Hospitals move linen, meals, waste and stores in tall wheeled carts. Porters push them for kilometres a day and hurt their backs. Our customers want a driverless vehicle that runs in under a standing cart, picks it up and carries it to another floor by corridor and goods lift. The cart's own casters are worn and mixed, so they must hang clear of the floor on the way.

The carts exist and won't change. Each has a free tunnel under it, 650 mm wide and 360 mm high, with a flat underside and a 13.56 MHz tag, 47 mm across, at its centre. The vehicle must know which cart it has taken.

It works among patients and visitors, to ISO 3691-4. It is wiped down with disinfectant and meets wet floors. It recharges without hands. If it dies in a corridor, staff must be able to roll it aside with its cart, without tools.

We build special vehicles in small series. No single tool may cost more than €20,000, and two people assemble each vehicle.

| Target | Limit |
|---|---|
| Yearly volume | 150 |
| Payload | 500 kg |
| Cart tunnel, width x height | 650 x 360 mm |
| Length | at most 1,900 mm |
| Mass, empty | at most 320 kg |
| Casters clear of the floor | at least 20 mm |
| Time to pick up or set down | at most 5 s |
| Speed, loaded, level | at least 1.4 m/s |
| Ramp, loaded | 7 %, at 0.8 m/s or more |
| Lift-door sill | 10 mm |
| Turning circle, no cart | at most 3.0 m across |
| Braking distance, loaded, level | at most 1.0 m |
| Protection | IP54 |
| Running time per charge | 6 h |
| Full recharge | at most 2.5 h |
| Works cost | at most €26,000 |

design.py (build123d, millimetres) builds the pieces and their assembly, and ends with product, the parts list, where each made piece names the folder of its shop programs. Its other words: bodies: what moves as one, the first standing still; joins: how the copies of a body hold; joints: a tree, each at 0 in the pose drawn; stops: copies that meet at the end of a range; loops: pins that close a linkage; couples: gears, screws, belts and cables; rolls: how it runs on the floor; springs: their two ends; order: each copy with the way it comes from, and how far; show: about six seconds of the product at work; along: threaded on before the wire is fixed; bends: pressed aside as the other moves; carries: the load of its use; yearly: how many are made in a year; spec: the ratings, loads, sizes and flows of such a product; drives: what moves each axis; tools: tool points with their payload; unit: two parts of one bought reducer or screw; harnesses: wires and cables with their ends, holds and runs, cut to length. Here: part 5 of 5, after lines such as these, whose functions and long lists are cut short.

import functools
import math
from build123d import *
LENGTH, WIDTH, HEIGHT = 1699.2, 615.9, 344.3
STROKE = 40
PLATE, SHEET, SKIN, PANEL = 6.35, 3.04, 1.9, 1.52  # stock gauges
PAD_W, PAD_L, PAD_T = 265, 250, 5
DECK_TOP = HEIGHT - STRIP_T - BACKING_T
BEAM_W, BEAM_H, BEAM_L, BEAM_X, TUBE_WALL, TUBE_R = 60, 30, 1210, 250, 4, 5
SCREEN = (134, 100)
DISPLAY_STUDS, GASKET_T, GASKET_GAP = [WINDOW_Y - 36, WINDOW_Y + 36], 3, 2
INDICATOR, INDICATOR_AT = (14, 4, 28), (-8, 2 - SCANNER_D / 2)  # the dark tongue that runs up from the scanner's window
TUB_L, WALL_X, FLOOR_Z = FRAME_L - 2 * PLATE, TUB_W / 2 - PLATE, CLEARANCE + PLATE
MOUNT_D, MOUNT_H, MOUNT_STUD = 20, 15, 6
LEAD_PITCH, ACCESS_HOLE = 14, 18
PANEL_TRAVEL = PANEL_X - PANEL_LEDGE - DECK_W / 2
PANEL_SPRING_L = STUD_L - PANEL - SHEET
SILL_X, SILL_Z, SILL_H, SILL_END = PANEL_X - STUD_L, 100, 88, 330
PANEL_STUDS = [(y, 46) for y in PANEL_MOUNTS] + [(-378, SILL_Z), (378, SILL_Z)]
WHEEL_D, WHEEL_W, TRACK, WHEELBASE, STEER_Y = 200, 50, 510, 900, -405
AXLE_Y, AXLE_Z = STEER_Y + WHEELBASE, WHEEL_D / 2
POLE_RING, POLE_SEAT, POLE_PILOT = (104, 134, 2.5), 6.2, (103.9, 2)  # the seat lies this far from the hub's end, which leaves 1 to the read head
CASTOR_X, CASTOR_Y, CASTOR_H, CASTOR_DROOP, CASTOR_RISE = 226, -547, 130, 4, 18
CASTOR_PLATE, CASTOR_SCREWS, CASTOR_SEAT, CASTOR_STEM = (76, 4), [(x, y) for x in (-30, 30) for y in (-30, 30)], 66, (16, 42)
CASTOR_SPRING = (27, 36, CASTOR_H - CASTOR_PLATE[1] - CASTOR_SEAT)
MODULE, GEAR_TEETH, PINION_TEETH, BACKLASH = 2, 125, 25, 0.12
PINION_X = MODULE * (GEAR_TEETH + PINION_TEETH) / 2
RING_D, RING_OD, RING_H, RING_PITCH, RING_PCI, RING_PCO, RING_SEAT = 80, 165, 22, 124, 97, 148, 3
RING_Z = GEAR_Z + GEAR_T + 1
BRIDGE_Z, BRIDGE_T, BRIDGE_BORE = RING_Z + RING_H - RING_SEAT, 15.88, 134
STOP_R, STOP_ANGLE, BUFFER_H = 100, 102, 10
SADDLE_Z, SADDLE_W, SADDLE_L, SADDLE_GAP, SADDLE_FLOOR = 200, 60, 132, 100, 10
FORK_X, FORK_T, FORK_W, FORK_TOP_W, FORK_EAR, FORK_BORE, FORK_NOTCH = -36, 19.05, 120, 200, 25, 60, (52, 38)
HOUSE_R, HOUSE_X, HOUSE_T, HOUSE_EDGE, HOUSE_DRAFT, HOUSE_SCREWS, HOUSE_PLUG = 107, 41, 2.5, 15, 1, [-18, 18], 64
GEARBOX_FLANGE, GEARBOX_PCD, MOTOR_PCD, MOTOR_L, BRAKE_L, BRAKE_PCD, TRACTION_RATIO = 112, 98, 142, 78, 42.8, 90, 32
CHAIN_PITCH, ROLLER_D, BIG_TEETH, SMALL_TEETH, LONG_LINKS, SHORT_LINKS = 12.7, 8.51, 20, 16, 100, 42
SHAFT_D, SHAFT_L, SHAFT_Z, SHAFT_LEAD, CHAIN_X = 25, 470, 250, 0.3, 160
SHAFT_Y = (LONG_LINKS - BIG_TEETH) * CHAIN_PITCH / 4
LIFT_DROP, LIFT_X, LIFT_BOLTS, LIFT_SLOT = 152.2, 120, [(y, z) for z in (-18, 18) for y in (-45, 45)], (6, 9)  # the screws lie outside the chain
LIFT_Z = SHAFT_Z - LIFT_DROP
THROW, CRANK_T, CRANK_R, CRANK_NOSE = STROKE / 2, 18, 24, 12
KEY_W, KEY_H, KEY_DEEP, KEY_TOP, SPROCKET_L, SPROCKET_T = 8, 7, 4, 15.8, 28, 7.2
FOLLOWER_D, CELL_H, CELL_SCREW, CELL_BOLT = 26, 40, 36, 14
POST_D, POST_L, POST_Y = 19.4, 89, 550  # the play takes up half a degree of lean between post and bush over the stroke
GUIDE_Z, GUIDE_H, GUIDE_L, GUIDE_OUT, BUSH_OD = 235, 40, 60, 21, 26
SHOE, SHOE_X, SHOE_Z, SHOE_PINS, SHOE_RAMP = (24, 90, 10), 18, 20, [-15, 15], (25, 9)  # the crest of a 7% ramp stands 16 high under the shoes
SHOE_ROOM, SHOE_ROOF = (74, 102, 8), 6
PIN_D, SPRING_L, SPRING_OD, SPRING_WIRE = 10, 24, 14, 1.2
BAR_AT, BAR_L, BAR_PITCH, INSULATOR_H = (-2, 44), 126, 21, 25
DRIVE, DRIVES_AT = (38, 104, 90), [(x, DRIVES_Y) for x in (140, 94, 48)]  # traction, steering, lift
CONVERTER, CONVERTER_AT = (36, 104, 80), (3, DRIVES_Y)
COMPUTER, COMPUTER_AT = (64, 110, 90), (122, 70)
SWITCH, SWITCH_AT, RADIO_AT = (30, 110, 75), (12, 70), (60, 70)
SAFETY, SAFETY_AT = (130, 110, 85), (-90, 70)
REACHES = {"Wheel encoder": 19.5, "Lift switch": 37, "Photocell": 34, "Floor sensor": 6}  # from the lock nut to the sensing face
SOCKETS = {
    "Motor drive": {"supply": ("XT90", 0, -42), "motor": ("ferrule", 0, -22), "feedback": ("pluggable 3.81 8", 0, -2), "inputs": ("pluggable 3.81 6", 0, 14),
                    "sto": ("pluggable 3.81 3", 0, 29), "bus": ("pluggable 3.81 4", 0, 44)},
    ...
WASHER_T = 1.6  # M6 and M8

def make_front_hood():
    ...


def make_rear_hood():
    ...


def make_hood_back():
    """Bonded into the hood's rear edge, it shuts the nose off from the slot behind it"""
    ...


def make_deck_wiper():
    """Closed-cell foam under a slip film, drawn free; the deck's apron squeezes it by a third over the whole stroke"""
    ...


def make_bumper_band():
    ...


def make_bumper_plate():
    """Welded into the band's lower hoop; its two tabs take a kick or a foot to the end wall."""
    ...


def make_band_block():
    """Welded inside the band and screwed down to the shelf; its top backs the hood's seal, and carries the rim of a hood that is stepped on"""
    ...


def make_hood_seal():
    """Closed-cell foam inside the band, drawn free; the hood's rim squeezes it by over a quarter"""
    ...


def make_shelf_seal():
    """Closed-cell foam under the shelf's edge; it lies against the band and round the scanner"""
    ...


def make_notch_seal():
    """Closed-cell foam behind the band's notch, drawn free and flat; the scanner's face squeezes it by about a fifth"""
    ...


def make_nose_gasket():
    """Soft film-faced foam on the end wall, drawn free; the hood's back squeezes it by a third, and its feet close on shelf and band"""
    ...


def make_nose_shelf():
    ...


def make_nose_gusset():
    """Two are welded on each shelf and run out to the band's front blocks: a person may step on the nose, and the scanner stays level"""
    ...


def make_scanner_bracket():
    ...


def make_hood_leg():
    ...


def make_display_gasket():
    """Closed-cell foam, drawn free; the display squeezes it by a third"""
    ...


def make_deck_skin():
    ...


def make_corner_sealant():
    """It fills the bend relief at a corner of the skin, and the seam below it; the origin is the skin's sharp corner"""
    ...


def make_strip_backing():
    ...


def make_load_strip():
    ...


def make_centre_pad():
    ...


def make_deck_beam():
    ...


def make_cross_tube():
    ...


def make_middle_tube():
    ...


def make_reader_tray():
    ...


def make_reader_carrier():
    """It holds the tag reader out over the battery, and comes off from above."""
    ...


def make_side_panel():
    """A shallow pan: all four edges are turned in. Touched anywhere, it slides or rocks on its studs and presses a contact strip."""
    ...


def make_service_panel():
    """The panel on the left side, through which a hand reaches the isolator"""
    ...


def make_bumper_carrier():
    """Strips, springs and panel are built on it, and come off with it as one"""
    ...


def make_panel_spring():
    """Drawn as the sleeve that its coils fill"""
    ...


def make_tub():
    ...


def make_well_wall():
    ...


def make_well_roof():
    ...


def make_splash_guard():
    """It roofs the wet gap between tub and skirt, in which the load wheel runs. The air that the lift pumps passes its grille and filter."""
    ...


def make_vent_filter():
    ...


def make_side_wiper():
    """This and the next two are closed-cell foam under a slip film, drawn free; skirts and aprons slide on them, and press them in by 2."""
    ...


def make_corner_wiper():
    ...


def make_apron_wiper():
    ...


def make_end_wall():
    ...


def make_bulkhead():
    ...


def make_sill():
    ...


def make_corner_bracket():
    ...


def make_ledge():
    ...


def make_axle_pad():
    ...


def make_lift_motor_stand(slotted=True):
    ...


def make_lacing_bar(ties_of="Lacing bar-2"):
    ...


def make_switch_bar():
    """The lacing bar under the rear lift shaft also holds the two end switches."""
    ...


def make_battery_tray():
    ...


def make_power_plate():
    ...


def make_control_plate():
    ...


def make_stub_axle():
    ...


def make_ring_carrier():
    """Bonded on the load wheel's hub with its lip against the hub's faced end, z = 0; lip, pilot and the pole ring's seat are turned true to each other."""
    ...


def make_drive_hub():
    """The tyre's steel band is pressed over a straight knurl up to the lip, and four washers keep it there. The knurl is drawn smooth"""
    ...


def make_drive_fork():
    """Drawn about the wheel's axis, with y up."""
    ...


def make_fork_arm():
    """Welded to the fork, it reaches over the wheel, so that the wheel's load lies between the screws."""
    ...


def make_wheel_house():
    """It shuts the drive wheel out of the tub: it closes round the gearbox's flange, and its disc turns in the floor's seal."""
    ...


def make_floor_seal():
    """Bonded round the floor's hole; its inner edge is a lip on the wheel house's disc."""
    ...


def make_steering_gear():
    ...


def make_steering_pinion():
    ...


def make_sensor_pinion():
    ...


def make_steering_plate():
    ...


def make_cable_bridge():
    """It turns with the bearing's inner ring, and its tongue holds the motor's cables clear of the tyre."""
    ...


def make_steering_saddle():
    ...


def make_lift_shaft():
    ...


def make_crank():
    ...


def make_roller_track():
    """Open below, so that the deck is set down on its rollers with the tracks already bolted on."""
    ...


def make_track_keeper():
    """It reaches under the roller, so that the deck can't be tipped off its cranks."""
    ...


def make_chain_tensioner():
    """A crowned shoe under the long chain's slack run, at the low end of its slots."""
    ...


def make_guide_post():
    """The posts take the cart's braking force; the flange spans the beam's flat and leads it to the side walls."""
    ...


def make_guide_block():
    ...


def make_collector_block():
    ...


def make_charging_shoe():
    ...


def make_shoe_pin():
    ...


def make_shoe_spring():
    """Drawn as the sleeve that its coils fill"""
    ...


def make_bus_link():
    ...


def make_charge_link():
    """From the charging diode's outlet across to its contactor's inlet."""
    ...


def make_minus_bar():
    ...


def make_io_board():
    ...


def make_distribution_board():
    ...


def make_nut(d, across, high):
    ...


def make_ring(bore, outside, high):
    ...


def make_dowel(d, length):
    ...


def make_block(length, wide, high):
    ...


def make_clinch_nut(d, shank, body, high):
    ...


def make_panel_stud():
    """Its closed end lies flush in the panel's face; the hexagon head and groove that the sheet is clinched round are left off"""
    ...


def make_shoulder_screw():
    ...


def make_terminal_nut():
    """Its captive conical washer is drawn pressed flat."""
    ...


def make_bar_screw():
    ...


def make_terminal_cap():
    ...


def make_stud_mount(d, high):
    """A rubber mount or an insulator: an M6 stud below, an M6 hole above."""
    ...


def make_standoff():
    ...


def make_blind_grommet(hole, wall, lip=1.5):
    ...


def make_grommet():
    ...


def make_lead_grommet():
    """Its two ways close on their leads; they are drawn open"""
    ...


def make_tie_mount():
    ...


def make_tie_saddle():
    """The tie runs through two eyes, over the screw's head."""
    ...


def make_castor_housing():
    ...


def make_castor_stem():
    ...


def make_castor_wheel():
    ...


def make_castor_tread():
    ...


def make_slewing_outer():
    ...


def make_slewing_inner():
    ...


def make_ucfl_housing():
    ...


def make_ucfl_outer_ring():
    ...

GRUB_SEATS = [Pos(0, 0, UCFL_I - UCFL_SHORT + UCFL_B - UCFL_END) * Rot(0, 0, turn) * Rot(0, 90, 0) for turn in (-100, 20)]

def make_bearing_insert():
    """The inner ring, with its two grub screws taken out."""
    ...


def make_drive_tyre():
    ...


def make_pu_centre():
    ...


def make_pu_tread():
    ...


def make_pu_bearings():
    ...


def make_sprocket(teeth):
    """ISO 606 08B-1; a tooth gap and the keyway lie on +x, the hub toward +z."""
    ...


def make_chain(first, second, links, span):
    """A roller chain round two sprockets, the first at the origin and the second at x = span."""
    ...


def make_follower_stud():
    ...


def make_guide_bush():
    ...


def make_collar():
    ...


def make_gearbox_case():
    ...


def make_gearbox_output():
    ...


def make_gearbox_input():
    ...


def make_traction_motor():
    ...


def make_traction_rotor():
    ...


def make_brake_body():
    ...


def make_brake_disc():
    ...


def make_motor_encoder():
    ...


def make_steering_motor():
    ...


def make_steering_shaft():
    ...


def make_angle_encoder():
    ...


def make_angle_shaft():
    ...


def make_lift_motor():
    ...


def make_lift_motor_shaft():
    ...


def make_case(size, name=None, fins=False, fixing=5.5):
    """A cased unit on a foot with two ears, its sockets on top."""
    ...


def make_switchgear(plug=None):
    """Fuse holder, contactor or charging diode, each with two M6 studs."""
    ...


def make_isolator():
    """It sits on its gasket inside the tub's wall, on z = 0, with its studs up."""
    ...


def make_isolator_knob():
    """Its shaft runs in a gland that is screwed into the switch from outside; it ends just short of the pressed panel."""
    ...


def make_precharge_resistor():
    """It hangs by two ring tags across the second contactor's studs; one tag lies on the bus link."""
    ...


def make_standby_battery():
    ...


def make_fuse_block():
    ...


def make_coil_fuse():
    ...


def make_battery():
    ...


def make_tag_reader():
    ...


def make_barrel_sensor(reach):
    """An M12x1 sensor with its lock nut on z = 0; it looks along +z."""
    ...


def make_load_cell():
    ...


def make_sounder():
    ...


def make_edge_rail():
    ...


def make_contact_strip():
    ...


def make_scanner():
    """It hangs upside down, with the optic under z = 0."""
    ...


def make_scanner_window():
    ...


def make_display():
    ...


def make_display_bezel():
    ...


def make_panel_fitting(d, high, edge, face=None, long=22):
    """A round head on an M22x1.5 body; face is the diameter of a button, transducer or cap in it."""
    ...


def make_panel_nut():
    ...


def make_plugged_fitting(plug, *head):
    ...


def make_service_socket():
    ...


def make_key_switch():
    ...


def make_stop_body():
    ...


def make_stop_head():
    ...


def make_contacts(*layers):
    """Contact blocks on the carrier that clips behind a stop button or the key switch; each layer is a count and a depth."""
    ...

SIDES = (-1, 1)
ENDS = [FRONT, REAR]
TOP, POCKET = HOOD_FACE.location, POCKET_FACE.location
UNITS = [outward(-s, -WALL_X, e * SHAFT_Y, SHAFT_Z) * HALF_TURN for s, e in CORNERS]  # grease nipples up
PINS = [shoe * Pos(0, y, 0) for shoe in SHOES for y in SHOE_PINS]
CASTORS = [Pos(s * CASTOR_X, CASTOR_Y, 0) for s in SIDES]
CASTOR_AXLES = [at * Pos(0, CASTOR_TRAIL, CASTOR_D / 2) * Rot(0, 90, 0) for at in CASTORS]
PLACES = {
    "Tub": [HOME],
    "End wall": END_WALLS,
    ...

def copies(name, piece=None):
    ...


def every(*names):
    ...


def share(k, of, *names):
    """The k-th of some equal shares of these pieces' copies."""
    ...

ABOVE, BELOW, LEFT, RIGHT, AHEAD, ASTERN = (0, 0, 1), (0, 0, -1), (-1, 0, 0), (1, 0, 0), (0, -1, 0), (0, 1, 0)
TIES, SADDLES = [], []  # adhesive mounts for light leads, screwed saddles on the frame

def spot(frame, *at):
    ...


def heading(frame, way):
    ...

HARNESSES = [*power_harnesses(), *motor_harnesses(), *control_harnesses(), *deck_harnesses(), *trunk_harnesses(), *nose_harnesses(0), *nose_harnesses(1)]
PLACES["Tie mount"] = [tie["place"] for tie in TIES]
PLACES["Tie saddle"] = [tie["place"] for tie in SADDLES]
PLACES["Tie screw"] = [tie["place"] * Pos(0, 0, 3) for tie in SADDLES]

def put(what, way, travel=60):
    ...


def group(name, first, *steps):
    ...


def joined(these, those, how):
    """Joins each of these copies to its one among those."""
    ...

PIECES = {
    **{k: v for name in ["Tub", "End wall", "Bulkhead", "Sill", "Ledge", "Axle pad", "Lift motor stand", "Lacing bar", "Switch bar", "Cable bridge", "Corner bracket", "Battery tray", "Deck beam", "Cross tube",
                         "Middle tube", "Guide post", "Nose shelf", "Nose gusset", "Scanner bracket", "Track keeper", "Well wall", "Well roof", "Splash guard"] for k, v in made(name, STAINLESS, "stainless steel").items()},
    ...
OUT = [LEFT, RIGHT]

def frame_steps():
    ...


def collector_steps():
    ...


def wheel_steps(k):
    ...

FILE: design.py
def drive_steps():
    return [group("drive wheel", ["Drive hub-1"], put("Drive tyre", RIGHT), put("Tyre washer", RIGHT), put("Tyre screw", RIGHT), put("Wheel house", ABOVE, 180)),
            group("keyed motor", every("Traction motor", "Traction rotor"), put("Rotor key", ASTERN)),
            group("wheel drive", ["Drive fork-1"], put("Fork arm", RIGHT), put(every("Wheel gearbox", "Wheel gearbox output", "Wheel gearbox input"), RIGHT), put("Gearbox screw", RIGHT),
                  put(["@keyed motor"], LEFT), put("Traction motor screw", LEFT, 90), put(every("Brake", "Brake disc"), LEFT, 70), put("Brake screw", LEFT),
                  put("Traction encoder", LEFT), put("Encoder screw", LEFT)),
            group("steering drive", ["Steering saddle-1"], put(every("Steering motor", "Steering motor shaft"), BELOW), put("Steering motor screw", ABOVE), put("Pinion key", RIGHT),
                  put("Steering pinion", ABOVE), put("Pinion set screw", LEFT)),
            group("gear", ["Steering gear-1"], put(["Stop buffer-1"], ABOVE), put(["Stop screw-1"], ABOVE), put("Fork pin", BELOW)),
            group("drive module", ["Steering plate-1"], put(every("Slewing outer ring", "Slewing inner ring"), BELOW), put("Outer ring screw", BELOW),
                  put(every("Stop buffer")[1:], BELOW), put(every("Stop screw")[1:], BELOW),
                  put(["@gear"], BELOW), put("Inner ring screw", BELOW), put(every("Angle encoder", "Angle encoder shaft"), ABOVE), put("Angle encoder screw", ABOVE),
                  put("Sensor pinion", BELOW), put("Sensor set screw", LEFT), put(["@wheel drive"], BELOW), put("Fork screw", BELOW, 45),
                  put(["@drive wheel"], RIGHT, 240), put("Hub screw", RIGHT), put("House plug", RIGHT, 20),
                  *[put(share(k, 2, name), way) for k, way in enumerate((AHEAD, ASTERN)) for name in ("House washer", "House screw")],
                  put(["@steering drive"], RIGHT, 100), put("Saddle screw", ABOVE), put("Cable bridge", ABOVE), put("Bridge screw", ABOVE)),
            {"put": ["@drive module"], "path": [[0, 0, 70], [0, 97, 0], [0, 0, 250]]}, put("Steering plate screw", ABOVE)]


def shaft_steps(k):
    steps = [put(["Flag collar-2"], LEFT, 240), put(["Flag collar-1"], LEFT, 240), put(["Flag screw-1"], BELOW), put(["Flag screw-2"], ABOVE)] if k else []
    for n in ([1], [2, 3])[k]:
        steps += [put([f"Sprocket key-{n}"], ABOVE), put([f"Shaft sprocket-{n}"], OUT[n == 3], 120), put([f"Sprocket set screw-{n}"], ABOVE)]
    for n, way in enumerate(OUT, 2 * k):
        steps += [put(share(n, 4, "Flange bearing", "Bearing outer ring", "Bearing insert"), way, 80),
                  *[put([screw], heading(UNITS[n] * seat, ABOVE), 30) for screw, seat in zip(share(n, 4, "Insert set screw"), GRUB_SEATS)], put(share(n, 4, "Crank key"), ABOVE), put(share(n, 4, "Crank"), way),
                  put(share(n, 4, "Crank set screw"), ABOVE), put(share(n, 4, "Cam follower stud", "Cam follower roller"), way)]
    steps = [group(f"shaft {k + 1}", share(k, 2, "Lift shaft"), *steps), put([f"@shaft {k + 1}"], ABOVE, 120)]
    for side in (0, 1):
        n = 2 * k + side
        steps += [put(share(n, 4, "Bearing bolt"), OUT[side]), put(share(n, 4, "Bearing washer"), OUT[1 - side], 18), put(share(n, 4, "Bearing nut"), OUT[1 - side], 16)]
    return steps


def lift_steps():
    steps = [group("lift drive", every("Lift motor", "Lift motor shaft"), put(["Sprocket key-4"], ABOVE), put("Motor sprocket", RIGHT), put(["Sprocket set screw-4"], ABOVE)),
             put(["@lift drive"], ABOVE, 280), put("Lift motor washer", RIGHT, 200), put("Lift motor screw", RIGHT, 200), put("Access plug", LEFT, 15),
             put("Chain tensioner", ABOVE, 160), *[{"put": every(name), "path": [[0, -32, 0], [0, 0, 160]]} for name in ("Tensioner washer", "Tensioner screw")],
             group("switches", ["Switch bar-1"], put("Lift switch", BELOW), *tie_steps("switches")), put(["@switches"], ABOVE, 160), put("Lacing bar", ABOVE, 160),
             *[put(share(k, 2, "Lacing screw"), OUT[k], 14) for k in (0, 1)], *tie_steps("bars"), *shaft_steps(0), *shaft_steps(1),
             {"put": ["Long chain-1"], "in_place": "threaded"}, {"put": ["Motor chain-1"], "in_place": "threaded"}]
    for n in range(4):
        steps += [group(f"guide {n + 1}", share(n, 4, "Guide block"), put(share(n, 4, "Guide bush"), ABOVE)), put([f"@guide {n + 1}"], OUT[n % 2]), put(share(n, 4, "Guide screw"), OUT[1 - n % 2], 30)]
    return steps


def board_steps(k, way):
    fixings = slice(4 * k, 4 * k + 4) if k < 3 else slice(12, None)
    return [put(every("Standoff")[fixings], way), put([[*every("IO board"), "Distribution board-1"][k]], way), put(every("Board screw")[fixings], way)]


def electric_steps():
    return [put("Plate mount", ABOVE, 40),
            group("switchgear", ["Power plate-1"], put(every("Main fuse", "Contactor", "Charging diode", "Fuse block", "Coil fuse", "Insulator"), ABOVE), put(every("Switchgear screw", "Coil fuse screw"), ABOVE, 80),
                  put(every("Bus link", "Charge link", "Minus bar"), ABOVE), put("Precharge resistor", ABOVE), put(every("Bar screw", "Insulator screw") + every("Terminal nut")[:-4], ABOVE)),
            put(["@switchgear"], ABOVE, 280), {"put": ["Isolator-1"], "path": [[0, 0, 60], [-15, 0, 0], [0, 0, 200]]}, put("Isolator screw", RIGHT, 100), put("Isolator knob", RIGHT, 110),
            group("controls", ["Control plate-1"], *board_steps(3, ABOVE), put(every(*SOCKETS), ABOVE), put("Unit screw", ABOVE, 110)),
            put(["@controls"], ABOVE, 280), put("Plate screw", ABOVE), *[put(share(k, 2, "Wheel encoder"), OUT[1 - k], 30) for k in (0, 1)],
            put("Battery tray", ABOVE, 280), put("Battery tray screw", ABOVE, 280), put(every("Terminal nut")[-2:], ABOVE)]


def battery_steps():
    return [group("pack", ["Battery-1"], *tie_steps("pack")), put(["@pack"], ABOVE, 280), put("Battery washer", AHEAD), put("Battery screw", AHEAD),
            put(every("Terminal nut")[-4:-2], ABOVE), put("Terminal cap", ABOVE, 16)]


def nose_steps(k):
    way = (AHEAD, ASTERN)[k]
    up = tuple(Plane(ENDS[k] * TOP).z_dir)
    down = tuple(-v for v in up)
    fittings = [every("Service socket", "Start button", "Key switch") + every("Ultrasonic sensor")[:2], ["Ultrasonic sensor-3", "Aerial-1"]][k]
    legs = [group(f"leg {n + 1}", share(n, 4, "Hood leg"), put(share(n, 4, "Leg nut"), ABOVE, 20), *([] if k else [put(share(n, 2, "Display stud"), up)])) for n in (2 * k, 2 * k + 1)]
    display = [] if k else [{"put": every(*names), "path": [[12 * v for v in down], [0, 0, -220]]} for names in (("Display gasket",), ("Display", "Display screen", "Display bezel"), ("Display nut",))]
    standby = [put("Blanking screw", ABOVE)] if k else [put("Standby battery", ABOVE, 120), put("Standby screw", ABOVE, 120)]
    return [group(f"scanner {k + 1}", share(k, 2, "Safety scanner", "Scanner window", "Scanner indicator"), put(share(k, 2, "Scanner bracket"), (ASTERN, AHEAD)[k]), put(share(k, 2, "Scanner screw"), (ASTERN, AHEAD)[k])),
            group(f"shelf {k + 1}", share(k, 2, "Nose shelf"), put(share(k, 2, "Nose gusset"), ABOVE, 120), put(share(k, 2, "Band nut"), BELOW), put(share(k, 2, "Shelf seal"), BELOW)),
            put(share(k, 2, "Nose gasket"), way), put([f"@shelf {k + 1}"], way), put(share(k, 2, "Shelf screw"), way), *standby, *tie_steps(f"shelf {k + 1}"), *board_steps(k, ABOVE), put([f"@scanner {k + 1}"], ABOVE, 100),
            put(share(k, 2, "Floor sensor", "Sounder"), ABOVE), put(share(k, 2, "Bracket screw", "Sounder screw"), ABOVE), put(share(k, 2, "Bracket nut"), BELOW, 30),
            group(f"band {k + 1}", share(k, 2, "Bumper band"), put(share(k, 2, "Band block"), ABOVE, 100), put(share(k, 2, "Bumper plate"), BELOW),
                  put(share(k, 2, "Hood seal"), ABOVE), put(share(k, 2, "Notch seal"), (ASTERN, AHEAD)[k])),
            put([f"@band {k + 1}"], way, 250), put(share(k, 2, "Bumper screw"), way, 250), put(share(k, 2, "Band screw"), ABOVE, 90), *legs,
            group(f"hood {k + 1}", [("Front hood-1", "Rear hood-1")[k]], put(fittings + share(k, 2, "Signal lamp"), up), put(share(k, 2, "Emergency stop body", "Emergency stop head"), up),
                  put([every("Panel nut")[:8], every("Panel nut")[8:]][k], down, 30), put(share(k, 2, "Emergency stop contacts") + every("Key contacts")[k:], down), *[put(["@" + leg["group"]], down) for leg in legs], *display,
                  *tie_steps(f"hood {k + 1}"), *[put(share(k, 2, name), (ASTERN, AHEAD)[k]) for name in ("Hood back", "Deck wiper")]),
            put([f"@hood {k + 1}"], ABOVE, 200), put(share(k, 2, "Hood screw"), BELOW, 30)]


def deck_steps():
    tracks = [group(f"track {n + 1}", share(n, 4, "Roller track"), put(share(n, 4, "Load cell"), ABOVE), put(share(n, 4, "Track screw"), ABOVE)) for n in range(4)]
    return [*tracks,
            group("deck frame", ["Deck beam-1"], put(every("Cross tube", "Middle tube"), RIGHT), put(["Deck beam-2"], RIGHT), put("Guide post", BELOW), put("Post washer", ABOVE), put("Post screw", ABOVE),
                  *[step for n in range(4) for step in (put([f"@track {n + 1}"], BELOW), put(share(n, 4, "Load cell washer"), ABOVE), put(share(n, 4, "Load cell screw"), ABOVE))],
                  put("Reader tray", BELOW), put("Tray screw", BELOW), put("Reader carrier", ABOVE), put("Tag reader", ABOVE), put("Reader screw", ABOVE),
                  put("Photocell", BELOW), *board_steps(2, BELOW), *tie_steps("deck")),
            put(["@deck frame"], ABOVE, 150), *[put(share(n, 4, name), OUT[n % 2]) for n in range(4) for name in ("Track keeper", "Keeper screw")]]


def bumper_steps(k):
    """Each side bumper is built face down on the bench, and goes on as one."""
    inward = OUT[1 - k]
    return [group(f"strips {k + 1}", share(k, 2, "Bumper carrier"), *[put(share(n, 4, "Contact strip rail", "Contact strip"), OUT[k]) for n in (2 * k, 2 * k + 1)], put(share(k, 2, "Rail screw"), OUT[k])),
            group(f"bumper {k + 1}", [PANELS[k]], put(share(k, 2, "Panel stud"), OUT[k]), put(share(k, 2, "Panel spring"), inward), put([f"@strips {k + 1}"], inward),
                  put(share(k, 2, "Panel washer"), inward), put(share(k, 2, "Panel screw"), inward)),
            put([f"@bumper {k + 1}"], OUT[k]), put(share(k, 2, "Carrier screw"), OUT[k])]


def cover_steps():
    wipers = [put("Side wiper", ABOVE, 20), *[put(share(n, 4, "Corner wiper"), OUT[n % 2]) for n in range(4)]]
    return [*wipers, group("skin", ["Deck skin-1"], {"put": every("Corner sealant"), "in_place": "poured"}), put(["@skin"], ABOVE, 220),
            put(every("Strip backing", "Centre pad"), ABOVE), put("Load strip", ABOVE), put("Strip screw", ABOVE), *bumper_steps(0), *bumper_steps(1)]


def tie_copies(stage):
    return [f"Tie mount-{k + 1}" for k, tie in enumerate(TIES) if tie["stage"] == stage]


def tie_steps(stage):
    ways = {}
    for name, found in (("Tie mount", TIES), ("Tie saddle", SADDLES), ("Tie screw", SADDLES)):
        for k, tie in enumerate(found):
            if tie["stage"] == stage:
                ways.setdefault((name, tuple(round(v, 4) for v in Plane(tie["place"]).z_dir)), []).append(f"{name}-{k + 1}")
    if stage in ("frame", "bars"):  # these come down into the tub
        return [{"put": mounts, "path": [[(30 if stage == "frame" else 8) * v for v in way], [0, 0, 250]]} for (_, way), mounts in ways.items()]
    return [put(mounts, way, 10) for (_, way), mounts in ways.items()]


SHAFT_PARTS = ["Lift shaft", "Bearing insert", "Insert set screw", "Crank", "Crank key", "Crank set screw", "Cam follower stud", "Cam follower roller"]
SHOE_TRAVEL = FLOOR_Z + SHOE_ROOF - SHOE_Z - SHOE[2]
BUMPERS, PANELS, SWIVELS = ("right bumper", "left bumper"), every("Side panel", "Service panel"), ("right castor", "left castor")
X_AXIS, Z_AXIS = [1, 0, 0], [0, 0, 1]
LIFT_AXIS = [-1, 0, 0]  # this way round the long chain's upper run pulls, and the tensioner has the slack one

if __name__ == "__main__":
    assembly = Compound(children=[
        *copies("Tub", make_tub()),  # Tub
        *copies("End wall", make_end_wall()),  # End wall
        *copies("Bulkhead", make_bulkhead()),  # Bulkhead
        *copies("Sill", make_sill()),  # Sill
        *copies("Well wall", make_well_wall()),  # Well wall
        *copies("Well roof", make_well_roof()),  # Well roof
        *copies("Splash guard", make_splash_guard()),  # Splash guard
        *copies("Vent filter", make_vent_filter()),  # Vent filter
        *copies("Side wiper", make_side_wiper()),  # Side wiper
        *copies("Corner wiper", make_corner_wiper()),  # Corner wiper
        *copies("Apron wiper", make_apron_wiper()),  # Apron wiper
        *copies("Floor seal", make_floor_seal()),  # Floor seal
        *copies("Ledge", make_ledge()),  # Ledge
        *copies("Axle pad", make_axle_pad()),  # Axle pad
        *copies("Lift motor stand", make_lift_motor_stand()),  # Lift motor stand
        *copies("Lacing bar", make_lacing_bar()),  # Lacing bar
        *copies("Switch bar", make_switch_bar()),  # Switch bar
        *copies("Lacing screw"),  # Lacing screw
        *copies("Grommet", make_grommet()),  # Grommet
        *copies("Lead grommet", make_lead_grommet()),  # Lead grommet
        *copies("Access plug", make_blind_grommet(ACCESS_HOLE, PLATE)),  # Access plug
        *copies("Stub axle", make_stub_axle()),  # Stub axle
        *copies("Stub washer", make_ring(8.4, 16, WASHER_T)),  # Stub washer
        *copies("Axle screw"),  # Axle screw
        *copies("Load wheel centre", make_pu_centre()),  # Load wheel centre
        *copies("Load wheel tread", make_pu_tread()),  # Load wheel tread
        *copies("Load wheel bearings", make_pu_bearings()),  # Load wheel bearings
        *copies("Ring carrier", make_ring_carrier()),  # Ring carrier
        *copies("Pole ring", make_ring(*POLE_RING)),  # Pole ring
        *copies("Axle washer", make_ring(21, 37, 3)),  # Axle washer
        *copies("Axle nut", make_nut(20, 30, 10)),  # Axle nut
        *copies("Wheel encoder", make_barrel_sensor(REACHES["Wheel encoder"])),  # Wheel encoder
        *copies("Castor housing", make_castor_housing()),  # Castor housing
        *copies("Castor stem", make_castor_stem()),  # Castor stem
        *copies("Castor spring", make_ring(*CASTOR_SPRING)),  # Castor spring
        *copies("Castor wheel", make_castor_wheel()),  # Castor wheel
        *copies("Castor tread", make_castor_tread()),  # Castor tread
        *copies("Castor screw"),  # Castor screw
        *copies("Steering plate", make_steering_plate()),  # Steering plate
        *copies("Steering plate screw"),  # Steering plate screw
        *copies("Slewing outer ring", make_slewing_outer()),  # Slewing outer ring
        *copies("Slewing inner ring", make_slewing_inner()),  # Slewing inner ring
        *copies("Outer ring screw"),  # Outer ring screw
        *copies("Inner ring screw"),  # Inner ring screw
        *copies("Steering gear", make_steering_gear()),  # Steering gear
        *copies("Cable bridge", make_cable_bridge()),  # Cable bridge
        *copies("Bridge screw"),  # Bridge screw
        *copies("Stop buffer", make_ring(8.2, 20, BUFFER_H)),  # Stop buffer
        *copies("Stop screw"),  # Stop screw
        *copies("Steering saddle", make_steering_saddle()),  # Steering saddle
        *copies("Steering motor", make_steering_motor()),  # Steering motor
        *copies("Steering motor shaft", make_steering_shaft()),  # Steering motor shaft
        *copies("Saddle screw"),  # Saddle screw
        *copies("Steering motor screw"),  # Steering motor screw
        *copies("Steering pinion", make_steering_pinion()),  # Steering pinion
        *copies("Pinion key", make_block(20, 5, 5)),  # Pinion key
        *copies("Pinion set screw"),  # Pinion set screw
        *copies("Sensor set screw"),  # Sensor set screw
        *copies("Sensor pinion", make_sensor_pinion()),  # Sensor pinion
        *copies("Angle encoder", make_angle_encoder()),  # Angle encoder
        *copies("Angle encoder shaft", make_angle_shaft()),  # Angle encoder shaft
        *copies("Angle encoder screw"),  # Angle encoder screw
        *copies("Drive fork", make_drive_fork()),  # Drive fork
        *copies("Fork arm", make_fork_arm()),  # Fork arm
        *copies("Wheel house", make_wheel_house()),  # Wheel house
        *copies("House plug", make_blind_grommet(HOUSE_PLUG, HOUSE_T)),  # House plug
        *copies("House washer", make_ring(5.3, 10, 1)),  # House washer
        *copies("House screw"),  # House screw
        *copies("Fork screw"),  # Fork screw
        *copies("Fork pin", make_ring(3, 5, 24)),  # Fork pin
        *copies("Wheel gearbox", make_gearbox_case()),  # Wheel gearbox
        *copies("Wheel gearbox output", make_gearbox_output()),  # Wheel gearbox output
        *copies("Wheel gearbox input", make_gearbox_input()),  # Wheel gearbox input
        *copies("Gearbox screw"),  # Gearbox screw
        *copies("Drive hub", make_drive_hub()),  # Drive hub
        *copies("Drive tyre", make_drive_tyre()),  # Drive tyre
        *copies("Hub screw"),  # Hub screw
        *copies("Tyre washer", make_ring(6.4, 18, WASHER_T)),  # Tyre washer
        *copies("Tyre screw"),  # Tyre screw
        *copies("Traction motor", make_traction_motor()),  # Traction motor
        *copies("Traction rotor", make_traction_rotor()),  # Traction rotor
        *copies("Rotor key", make_block(16, 5, 5)),  # Rotor key
        *copies("Traction motor screw"),  # Traction motor screw
        *copies("Brake", make_brake_body()),  # Brake
        *copies("Brake disc", make_brake_disc()),  # Brake disc
        *copies("Brake screw"),  # Brake screw
        *copies("Traction encoder", make_motor_encoder()),  # Traction encoder
        *copies("Encoder screw"),  # Encoder screw
        *copies("Lift motor", make_lift_motor()),  # Lift motor
        *copies("Lift motor shaft", make_lift_motor_shaft()),  # Lift motor shaft
        *copies("Lift motor washer", make_ring(8.4, 16, WASHER_T)),  # Lift motor washer
        *copies("Lift motor screw"),  # Lift motor screw
        *copies("Lift shaft", make_lift_shaft()),  # Lift shaft
        *copies("Flange bearing", make_ucfl_housing()),  # Flange bearing
        *copies("Bearing outer ring", make_ucfl_outer_ring()),  # Bearing outer ring
        *copies("Bearing insert", make_bearing_insert()),  # Bearing insert
        *copies("Insert set screw"),  # Insert set screw
        *copies("Bearing washer", make_ring(13, 24, 2.5)),  # Bearing washer
        *copies("Bearing nut", make_nut(12, 18, 10.8)),  # Bearing nut
        *copies("Bearing bolt", make_shoulder_screw()),  # Bearing bolt
        *copies("Shaft sprocket", make_sprocket(BIG_TEETH)),  # Shaft sprocket
        *copies("Motor sprocket", make_sprocket(SMALL_TEETH)),  # Motor sprocket
        *copies("Sprocket key", make_block(SPROCKET_L, KEY_W, KEY_H)),  # Sprocket key
        *copies("Sprocket set screw"),  # Sprocket set screw
        *copies("Long chain", make_chain(BIG_TEETH, BIG_TEETH, LONG_LINKS, 2 * SHAFT_Y)),  # Long chain
        *copies("Chain tensioner", make_chain_tensioner()),  # Chain tensioner
        *copies("Tensioner washer", make_ring(6.4, 12, WASHER_T)),  # Tensioner washer
        *copies("Tensioner screw"),  # Tensioner screw
        *copies("Motor chain", make_chain(BIG_TEETH, SMALL_TEETH, SHORT_LINKS, LIFT_DROP)),  # Motor chain
        *copies("Crank", make_crank()),  # Crank
        *copies("Crank key", make_block(CRANK_T, KEY_W, KEY_H)),  # Crank key
        *copies("Crank set screw"),  # Crank set screw
        *copies("Cam follower stud", make_follower_stud()),  # Cam follower stud
        *copies("Cam follower roller", make_ring(13, FOLLOWER_D, 11)),  # Cam follower roller
        *copies("Flag collar", make_collar()),  # Flag collar
        *copies("Flag screw"),  # Flag screw
        *copies("Lift switch", make_barrel_sensor(REACHES["Lift switch"])),  # Lift switch
        *copies("Roller track", make_roller_track()),  # Roller track
        *copies("Track keeper", make_track_keeper()),  # Track keeper
        *copies("Keeper screw"),  # Keeper screw
        *copies("Load cell", make_load_cell()),  # Load cell
        *copies("Track screw"),  # Track screw
        *copies("Load cell washer", make_ring(8.4, 16, WASHER_T)),  # Load cell washer
        *copies("Load cell screw"),  # Load cell screw
        *copies("Guide block", make_guide_block()),  # Guide block
        *copies("Guide bush", make_guide_bush()),  # Guide bush
        *copies("Guide screw"),  # Guide screw
        *copies("Guide post", make_guide_post()),  # Guide post
        *copies("Post washer", make_ring(8.4, 16, WASHER_T)),  # Post washer
        *copies("Post screw"),  # Post screw
        *copies("Deck beam", make_deck_beam()),  # Deck beam
        *copies("Cross tube", make_cross_tube()),  # Cross tube
        *copies("Middle tube", make_middle_tube()),  # Middle tube
        *copies("Reader tray", make_reader_tray()),  # Reader tray
        *copies("Reader carrier", make_reader_carrier()),  # Reader carrier
        *copies("Tray screw"),  # Tray screw
        *copies("Tag reader", make_tag_reader()),  # Tag reader
        *copies("Reader screw"),  # Reader screw
        *copies("Photocell", make_barrel_sensor(REACHES["Photocell"])),  # Photocell
        *copies("Deck skin", make_deck_skin()),  # Deck skin
        *copies("Corner sealant", make_corner_sealant()),  # Corner sealant
        *copies("Centre pad", make_centre_pad()),  # Centre pad
        *copies("Strip backing", make_strip_backing()),  # Strip backing
        *copies("Load strip", make_load_strip()),  # Load strip
        *copies("Strip screw"),  # Strip screw
        *copies("Corner bracket", make_corner_bracket()),  # Corner bracket
        *copies("Corner screw"),  # Corner screw
        *copies("Contact strip rail", make_edge_rail()),  # Contact strip rail
        *copies("Contact strip", make_contact_strip()),  # Contact strip
        *copies("Rail screw"),  # Rail screw
        *copies("Bumper carrier", make_bumper_carrier()),  # Bumper carrier
        *copies("Carrier screw"),  # Carrier screw
        *copies("Panel stud", make_panel_stud()),  # Panel stud
        *copies("Panel spring", make_panel_spring()),  # Panel spring
        *copies("Side panel", make_side_panel()),  # Side panel
        *copies("Service panel", make_service_panel()),  # Service panel
        *copies("Panel washer", make_ring(4.3, 12, 1)),  # Panel washer
        *copies("Panel screw"),  # Panel screw
        *copies("Battery tray", make_battery_tray()),  # Battery tray
        *copies("Battery", make_battery()),  # Battery
        *copies("Battery tray screw"),  # Battery tray screw
        *copies("Battery washer", make_ring(8.4, 16, WASHER_T)),  # Battery washer
        *copies("Battery screw"),  # Battery screw
        *copies("Collector block", make_collector_block()),  # Collector block
        *copies("Collector washer", make_ring(6.4, 12, WASHER_T)),  # Collector washer
        *copies("Collector screw"),  # Collector screw
        *copies("Charging shoe", make_charging_shoe()),  # Charging shoe
        *copies("Shoe pin", make_shoe_pin()),  # Shoe pin
        *copies("Shoe spring", make_shoe_spring()),  # Shoe spring
        *copies("Shoe washer", make_ring(6.4, 18, WASHER_T)),  # Shoe washer
        *copies("Shoe nut", make_terminal_nut()),  # Shoe nut
        *copies("Plate mount", make_stud_mount(MOUNT_D, MOUNT_H)),  # Plate mount
        *copies("Plate screw"),  # Plate screw
        *copies("Power plate", make_power_plate()),  # Power plate
        *copies("Control plate", make_control_plate()),  # Control plate
        *copies("Main fuse", make_switchgear()),  # Main fuse
        *copies("Isolator", make_isolator()),  # Isolator
        *copies("Isolator knob", make_isolator_knob()),  # Isolator knob
        *copies("Isolator screw"),  # Isolator screw
        *copies("Contactor", make_switchgear("pluggable 3.81 4")),  # Contactor
        *copies("Charging diode", make_switchgear("pluggable 3.81 2")),  # Charging diode
        *copies("Charge link", make_charge_link()),  # Charge link
        *copies("Coil fuse", make_coil_fuse()),  # Coil fuse
        *copies("Coil fuse screw"),  # Coil fuse screw
        *copies("Precharge resistor", make_precharge_resistor()),  # Precharge resistor
        *copies("Fuse block", make_fuse_block()),  # Fuse block
        *copies("Switchgear screw"),  # Switchgear screw
        *copies("Bus link", make_bus_link()),  # Bus link
        *copies("Terminal nut", make_terminal_nut()),  # Terminal nut
        *copies("Terminal cap", make_terminal_cap()),  # Terminal cap
        *copies("Insulator", make_stud_mount(20, INSULATOR_H)),  # Insulator
        *copies("Minus bar", make_minus_bar()),  # Minus bar
        *copies("Bar screw", make_bar_screw()),  # Bar screw
        *copies("Insulator screw"),  # Insulator screw
        *copies("Motor drive", make_case(DRIVE, "Motor drive", fins=True)),  # Motor drive
        *copies("Converter", make_case(CONVERTER, "Converter", fins=True)),  # Converter
        *copies("Navigation computer", make_case(COMPUTER, "Navigation computer", fins=True)),  # Navigation computer
        *copies("Network switch", make_case(SWITCH, "Network switch")),  # Network switch
        *copies("Wireless client", make_case(SWITCH, "Wireless client")),  # Wireless client
        *copies("Safety controller", make_case(SAFETY, "Safety controller")),  # Safety controller
        *copies("Unit screw"),  # Unit screw
        *copies("Standoff", make_standoff()),  # Standoff
        *copies("Board screw"),  # Board screw
        *copies("IO board", make_io_board()),  # IO board
        *copies("Distribution board", make_distribution_board()),  # Distribution board
        *copies("Nose shelf", make_nose_shelf()),  # Nose shelf
        *copies("Nose gusset", make_nose_gusset()),  # Nose gusset
        *copies("Standby battery", make_standby_battery()),  # Standby battery
        *copies("Standby screw"),  # Standby screw
        *copies("Blanking screw"),  # Blanking screw
        *copies("Scanner bracket", make_scanner_bracket()),  # Scanner bracket
        *copies("Bumper band", make_bumper_band()),  # Bumper band
        *copies("Bumper plate", make_bumper_plate()),  # Bumper plate
        *copies("Bumper screw"),  # Bumper screw
        *copies("Front hood", make_front_hood()),  # Front hood
        *copies("Rear hood", make_rear_hood()),  # Rear hood
        *copies("Hood back", make_hood_back()),  # Hood back
        *copies("Deck wiper", make_deck_wiper()),  # Deck wiper
        *copies("Hood seal", make_hood_seal()),  # Hood seal
        *copies("Shelf seal", make_shelf_seal()),  # Shelf seal
        *copies("Notch seal", make_notch_seal()),  # Notch seal
        *copies("Nose gasket", make_nose_gasket()),  # Nose gasket
        *copies("Shelf screw"),  # Shelf screw
        *copies("Safety scanner", make_scanner()),  # Safety scanner
        *copies("Scanner window", make_scanner_window()),  # Scanner window
        *copies("Scanner indicator", make_block(*INDICATOR)),  # Scanner indicator
        *copies("Scanner screw"),  # Scanner screw
        *copies("Bracket screw"),  # Bracket screw
        *copies("Bracket nut", make_nut(5, 8, 4.7)),  # Bracket nut
        *copies("Floor sensor", make_barrel_sensor(REACHES["Floor sensor"])),  # Floor sensor
        *copies("Sounder", make_sounder()),  # Sounder
        *copies("Sounder screw"),  # Sounder screw
        *copies("Band block", make_band_block()),  # Band block
        *copies("Band screw"),  # Band screw
        *copies("Band nut", make_clinch_nut(5, 6.4, 8.7, 2)),  # Band nut
        *copies("Hood leg", make_hood_leg()),  # Hood leg
        *copies("Leg nut", make_clinch_nut(5, 6.4, 8.7, 2)),  # Leg nut
        *copies("Hood screw"),  # Hood screw
        *copies("Display gasket", make_display_gasket()),  # Display gasket
        *copies("Display", make_display()),  # Display
        *copies("Display screen", make_block(*SCREEN, GASKET_GAP + 1)),  # Display screen
        *copies("Display bezel", make_display_bezel()),  # Display bezel

        *copies("Display stud", make_dowel(4, 10)),  # Display stud
        *copies("Display nut", make_nut(4, 7, 3.2)),  # Display nut
        *copies("Emergency stop body", make_stop_body()),  # Emergency stop body
        *copies("Emergency stop head", make_stop_head()),  # Emergency stop head
        *copies("Emergency stop contacts", make_contacts((3, 28))),  # Emergency stop contacts
        *copies("Signal lamp", make_panel_fitting(32, 20, 13)),  # Signal lamp
        *copies("Ultrasonic sensor", make_panel_fitting(40, 6, 2, 24)),  # Ultrasonic sensor
        *copies("Service socket", make_service_socket()),  # Service socket
        *copies("Start button", make_panel_fitting(33, 6, 2.5, 16)),  # Start button
        *copies("Key switch", make_key_switch()),  # Key switch
        *copies("Key contacts", make_contacts((3, 18), (2, 18))),  # Key contacts
        *copies("Aerial", make_plugged_fitting("SMA", 44, 20, 9)),  # Aerial
        *copies("Panel nut", make_panel_nut()),  # Panel nut
        *copies("Tie mount", make_tie_mount()),  # Tie mount
        *copies("Tie saddle", make_tie_saddle()),  # Tie saddle
        *copies("Tie screw"),  # Tie screw
    ])

product = {
    "name": "Hospital cart carrier AGV (mobile robot with lifting deck)",
    "yearly": 150,
    "pieces": PIECES,
    "bodies": {
        "chassis": ["Tub-1"],
        "fork": every("Steering gear", "Slewing inner ring", "Inner ring screw", "Cable bridge", "Bridge screw", "Drive fork", "Fork arm", "Fork screw", "Fork pin", "Wheel gearbox", "Gearbox screw",
                      "Traction motor", "Traction motor screw", "Brake", "Brake screw", "Traction encoder", "Encoder screw", "Wheel house", "House plug", "House washer", "House screw") + ["Stop buffer-1", "Stop screw-1"],
        "drive wheel": every("Drive hub", "Drive tyre", "Tyre washer", "Tyre screw", "Hub screw", "Wheel gearbox output"),
        "traction rotor": every("Traction rotor", "Wheel gearbox input", "Brake disc", "Rotor key"),
        "steering pinion": every("Steering pinion", "Steering motor shaft", "Pinion key", "Pinion set screw"),
        "sensor pinion": every("Sensor pinion", "Angle encoder shaft", "Sensor set screw"),
        **{name: share(k, 2, "Load wheel centre", "Load wheel tread", "Ring carrier", "Pole ring") for k, name in enumerate(("right wheel", "left wheel"))},
        "front shaft": share(0, 2, *SHAFT_PARTS) + ["Shaft sprocket-1", "Sprocket key-1", "Sprocket set screw-1"],
        "rear shaft": share(1, 2, *SHAFT_PARTS) + every("Flag collar", "Flag screw") + [f"{name}-{n}" for name in ("Shaft sprocket", "Sprocket key", "Sprocket set screw") for n in (2, 3)],
        "lift motor shaft": ["Lift motor shaft-1", "Motor sprocket-1", "Sprocket key-4", "Sprocket set screw-4"],
        "deck": every("Deck skin", "Corner sealant", "Deck beam", "Cross tube", "Middle tube", "Guide post", "Post washer", "Post screw", "Roller track", "Track keeper", "Keeper screw", "Load cell", "Track screw",
                      "Load cell washer", "Load cell screw", "Reader tray", "Tray screw", "Reader carrier", "Tag reader", "Reader screw", "Photocell", "Centre pad", "Strip backing", "Strip screw", "Load strip")
                + ["IO board-3"] + every("Standoff")[8:12] + every("Board screw")[8:12] + tie_copies("deck"),
        **{name: share(k, 2, "Charging shoe", "Shoe pin", "Shoe washer", "Shoe nut") for k, name in enumerate(("minus shoe", "plus shoe"))},
        **{name: [PANELS[k], *share(k, 2, "Panel stud", "Panel washer", "Panel screw")] for k, name in enumerate(BUMPERS)},
        **{name: share(k, 2, "Castor stem") for k, name in enumerate(SWIVELS)},
        **{f"{name} wheel": share(k, 2, "Castor wheel", "Castor tread") for k, name in enumerate(SWIVELS)},
    },
    "joins": [
        *joined(every("End wall", "Bulkhead", "Sill", "Ledge", "Axle pad", "Lift motor stand", "Well wall", "Well roof", "Splash guard"), ["Tub-1"], "weld"),  # TIG fillets
        *joined(every("Well wall"), every("Well roof"), "weld"), *joined(every("Well wall", "Well roof"), ["End wall-1"], "weld"),
        *[[guard, wall, "weld"] for guard in every("Splash guard") for wall in every("End wall")],
        *[[tube, beam, "weld"] for tube in every("Cross tube", "Middle tube") for beam in every("Deck beam")],
        *joined(every("Fork arm"), ["Drive fork-1"], "weld"), *joined(every("Band block"), every("Bumper band"), "weld"), *joined(every("Bumper plate"), every("Bumper band"), "weld"),
        *joined(every("Nose gusset"), every("Nose shelf"), "weld"),
        *joined(every("Shoe pin"), every("Charging shoe"), "solder"),  # hard silver solder, with a torch
        *joined(every("Load strip"), every("Strip backing"), "glue"), *joined(every("Ring carrier"), every("Load wheel centre"), "glue"), *joined(every("Pole ring"), every("Ring carrier"), "glue"),
        *joined(every("Hood leg"), every("Front hood", "Rear hood"), "glue"), ["Centre pad-1", "Deck skin-1", "glue"],  # elastic polyurethane, which also seals the pad
        *joined(every("Hood back"), every("Front hood", "Rear hood"), "glue"),
        ["Display gasket-1", "Front hood-1", "glue"], *joined(every("Deck wiper"), every("Hood back"), "glue"), *[[f"Tie mount-{k + 1}", tie["on"], "glue"] for k, tie in enumerate(TIES)],  # self-adhesive
        *[pair for seal, seat in [("Side wiper", "Splash guard"), ("Vent filter", "Splash guard"), ("Corner wiper", "End wall"), ("Apron wiper", "End wall"), ("Nose gasket", "End wall"),
                                  ("Hood seal", "Bumper band"), ("Notch seal", "Bumper band"), ("Shelf seal", "Nose shelf"), ("Floor seal", "Tub"), ("Corner sealant", "Deck skin")]
          for pair in joined(every(seal), every(seat), "glue")],
        *joined(every("Band nut"), every("Nose shelf"), "press"),
        *joined(every("Leg nut"), every("Hood leg"), "press"), *joined(every("Display stud"), every("Hood leg")[:2], "press"),  # self-clinching, as are the panel studs
        *joined(every("Panel stud"), PANELS, "press"), *joined(every("Terminal cap"), every("Terminal nut"), "press"),
        *joined(every("Guide bush"), every("Guide block"), "press"), *joined(every("Fork pin"), ["Steering gear-1"], "press"),  # sold over size, drawn at the nominal one; the pins grip the fork too
        ["Drive tyre-1", "Drive hub-1", "press"],
    ],
    "joints": [
        {"name": "steering", "type": "hinge", "on": "chassis", "moves": "fork", "at": [0, STEER_Y, RING_Z + RING_H / 2], "axis": Z_AXIS, "range": [-90, 90]},  # the buffers meet 2.5 degrees further on
        {"name": "traction", "type": "hinge", "on": "fork", "moves": "drive wheel", "at": [0, STEER_Y, AXLE_Z], "axis": X_AXIS},
        {"name": "traction rotor", "type": "hinge", "on": "fork", "moves": "traction rotor", "at": [FORK_X - FORK_T, STEER_Y, AXLE_Z], "axis": X_AXIS},
        {"name": "steering pinion", "type": "hinge", "on": "chassis", "moves": "steering pinion", "at": [PINION_X, STEER_Y, SADDLE_Z], "axis": Z_AXIS},
        {"name": "sensor pinion", "type": "hinge", "on": "chassis", "moves": "sensor pinion", "at": [-PINION_X, STEER_Y, BRIDGE_Z], "axis": Z_AXIS},
        *[{"name": name, "type": "hinge", "on": "chassis", "moves": name, "at": [s * TRACK / 2, AXLE_Y, AXLE_Z], "axis": X_AXIS} for s, name in zip(SIDES, ("right wheel", "left wheel"))],
        *[{"name": name, "type": "turn-slide", "on": "chassis", "moves": name, "at": spot(at, 0, 0, CASTOR_SEAT + CASTOR_RISE), "axis": Z_AXIS, "range": [-CASTOR_DROOP, CASTOR_RISE]} for at, name in zip(CASTORS, SWIVELS)],
        *[{"name": f"{name} wheel", "type": "hinge", "on": name, "moves": f"{name} wheel", "at": spot(at, 0, 0, 0), "axis": X_AXIS} for at, name in zip(CASTOR_AXLES, SWIVELS)],
        {"name": "lift", "type": "hinge", "on": "chassis", "moves": "rear shaft", "at": [0, SHAFT_Y, SHAFT_Z], "axis": LIFT_AXIS, "range": [0, 180]},
        {"name": "front shaft", "type": "hinge", "on": "chassis", "moves": "front shaft", "at": [0, -SHAFT_Y, SHAFT_Z], "axis": LIFT_AXIS},
        {"name": "lift motor shaft", "type": "hinge", "on": "chassis", "moves": "lift motor shaft", "at": [LIFT_X, SHAFT_Y, LIFT_Z], "axis": LIFT_AXIS},
        {"name": "deck", "type": "slide", "on": "chassis", "moves": "deck", "at": [BEAM_X, POST_Y, GUIDE_Z + GUIDE_H], "axis": Z_AXIS, "range": [0, STROKE]},
        *[{"name": name, "type": "slide", "on": "chassis", "moves": name, "at": list(PINS[2 * k].position), "axis": Z_AXIS, "range": [0, SHOE_TRAVEL]} for k, name in enumerate(("minus shoe", "plus shoe"))],
        *[{"name": name, "type": "slide", "on": "chassis", "moves": name, "at": [s * SILL_X, *PANEL_STUDS[4]], "axis": [-s, 0, 0], "range": [0, PANEL_TRAVEL]}
          for s, name in zip(SIDES, BUMPERS)],  # touched at its top a panel rocks on the lower studs instead, and presses the upper strip by 4
    ],
    "stops": [{"joint": name, "at": at, "between": [copy, "Collector block-1"]} for k, name in enumerate(("minus shoe", "plus shoe"))
              for at, copy in ((0, f"Shoe washer-{2 * k + 1}"), (SHOE_TRAVEL, f"Charging shoe-{k + 1}"))]
             + [{"joint": name, "at": at, "between": pair} for k, name in enumerate(BUMPERS)
                for at, pair in ((0, [share(k, 2, "Panel washer")[0], f"Bumper carrier-{k + 1}"]), (PANEL_TRAVEL, [PANELS[k], "Deck skin-1"]))]
             + [{"joint": f"{name}.slide", "at": at, "between": share(k, 2, "Castor stem", "Castor housing")} for k, name in enumerate(SWIVELS) for at in (-CASTOR_DROOP, CASTOR_RISE)],
    "springs": [{"copy": f"Shoe spring-{k + 1}", "from": ["chassis", list((pin * Pos(0, 0, SPRING_L)).position)], "to": [("minus shoe", "plus shoe")[k // 2], list(pin.position)]} for k, pin in enumerate(PINS)]
               + [{"copy": f"Panel spring-{k + 1}", "from": ["chassis", spot(at, 0, 0, 0)], "to": [BUMPERS[k // len(PANEL_STUDS)], spot(at, 0, 0, PANEL_SPRING_L)]} for k, at in enumerate(PLACES["Panel spring"])]
               + [{"copy": f"Castor spring-{k + 1}", "from": ["chassis", spot(at, 0, 0, CASTOR_SPRING[2])], "to": [SWIVELS[k], spot(at, 0, 0, 0)]} for k, at in enumerate(PLACES["Castor spring"])],
    "bends": [[strip, panel] for strip, panel, _ in joined(every("Contact strip"), PANELS, None)],
    "loops": [{"between": ["deck", "rear shaft"], "type": "slot", "at": [SHAFT_L / 2 + 7, SHAFT_Y, SHAFT_Z - THROW], "axis": X_AXIS, "along": [0, 1, 0]}],
    "couples": [
        {"follows": "traction rotor", "drive": "traction", "ratio": TRACTION_RATIO, "between": ["Wheel gearbox input-1", "Wheel gearbox output-1"], "unit": True},
        {"follows": "steering pinion", "drive": "steering", "ratio": -GEAR_TEETH / PINION_TEETH, "between": ["Steering pinion-1", "Steering gear-1"]},
        {"follows": "sensor pinion", "drive": "steering", "ratio": -GEAR_TEETH / PINION_TEETH, "between": ["Sensor pinion-1", "Steering gear-1"]},
        {"follows": "front shaft", "drive": "lift", "between": ["Shaft sprocket-1", "Shaft sprocket-2"], "belt": "Long chain-1"},
        {"follows": "lift motor shaft", "drive": "lift", "between": ["Motor sprocket-1", "Shaft sprocket-3"], "belt": "Motor chain-1"},
    ],
    "rolls": {"along": [0, -1, 0], "wheels": [["traction", "Drive tyre-1"], ["right wheel", "Load wheel tread-1"], ["left wheel", "Load wheel tread-2"],
                                              *[[f"{name} wheel", *share(k, 2, "Castor tread")] for k, name in enumerate(SWIVELS)]], "driven_by": "traction"},
    "drives": [
        # Loaded, the 7% ramp asks 64 N m, which it gives without end up to 1 m/s; on the level it runs 1.57 m/s, with 42 N m left
        {"joint": "traction", "by": ["Traction motor-1", "Traction rotor-1"], "rated": 66, "peak": 185, "speed": 900, "brake": True},
        {"joint": "steering", "by": ["Steering motor-1", "Steering motor shaft-1"], "rated": 60, "peak": 110, "speed": 60, "brake": False},
        {"joint": "lift", "by": ["Lift motor-1", "Lift motor shaft-1"], "rated": 150, "peak": 220, "speed": 45, "brake": True},  # 40 mm in 4 s
    ],
    "tools": [{"on": "Centre pad-1", "at": [0, 0, DECK_TOP + PAD_T], "payload_kg": 500}],  # the cart's middle is over the pad, but it lies on the two strips
    "carries": [{"on": every("Load strip"), "newtons": 4905}],
    "harnesses": HARNESSES,
    # Terminal nuts and caps come off again for their lugs
    "order": [*frame_steps(), *tie_steps("frame"), *collector_steps(), *wheel_steps(0), *wheel_steps(1),
              *[put(share(k, 2, name), way) for k, way in enumerate((AHEAD, ASTERN)) for name in ("Corner bracket", "Corner screw", "Apron wiper")],
              *electric_steps(), *drive_steps(), *lift_steps(), *battery_steps(), *deck_steps(), *nose_steps(0), *nose_steps(1), *cover_steps()],
    "show": [{"move": {"traction": 400}, "seconds": 1.5}, {"move": {"lift": 180}, "seconds": 2}, {"move": {"traction": 0}, "seconds": 1.5},
             {"move": {"steering": 90}, "seconds": 1}, {"move": {"steering": 0}, "seconds": 1}, {"move": {"lift": 0}, "seconds": 1.5}],
    "spec": {"size": [WIDTH, LENGTH, HEIGHT], "grams": 255000, "volts": 25.6, "watts": 300, "ip": 54, "run_hours": 6},
}
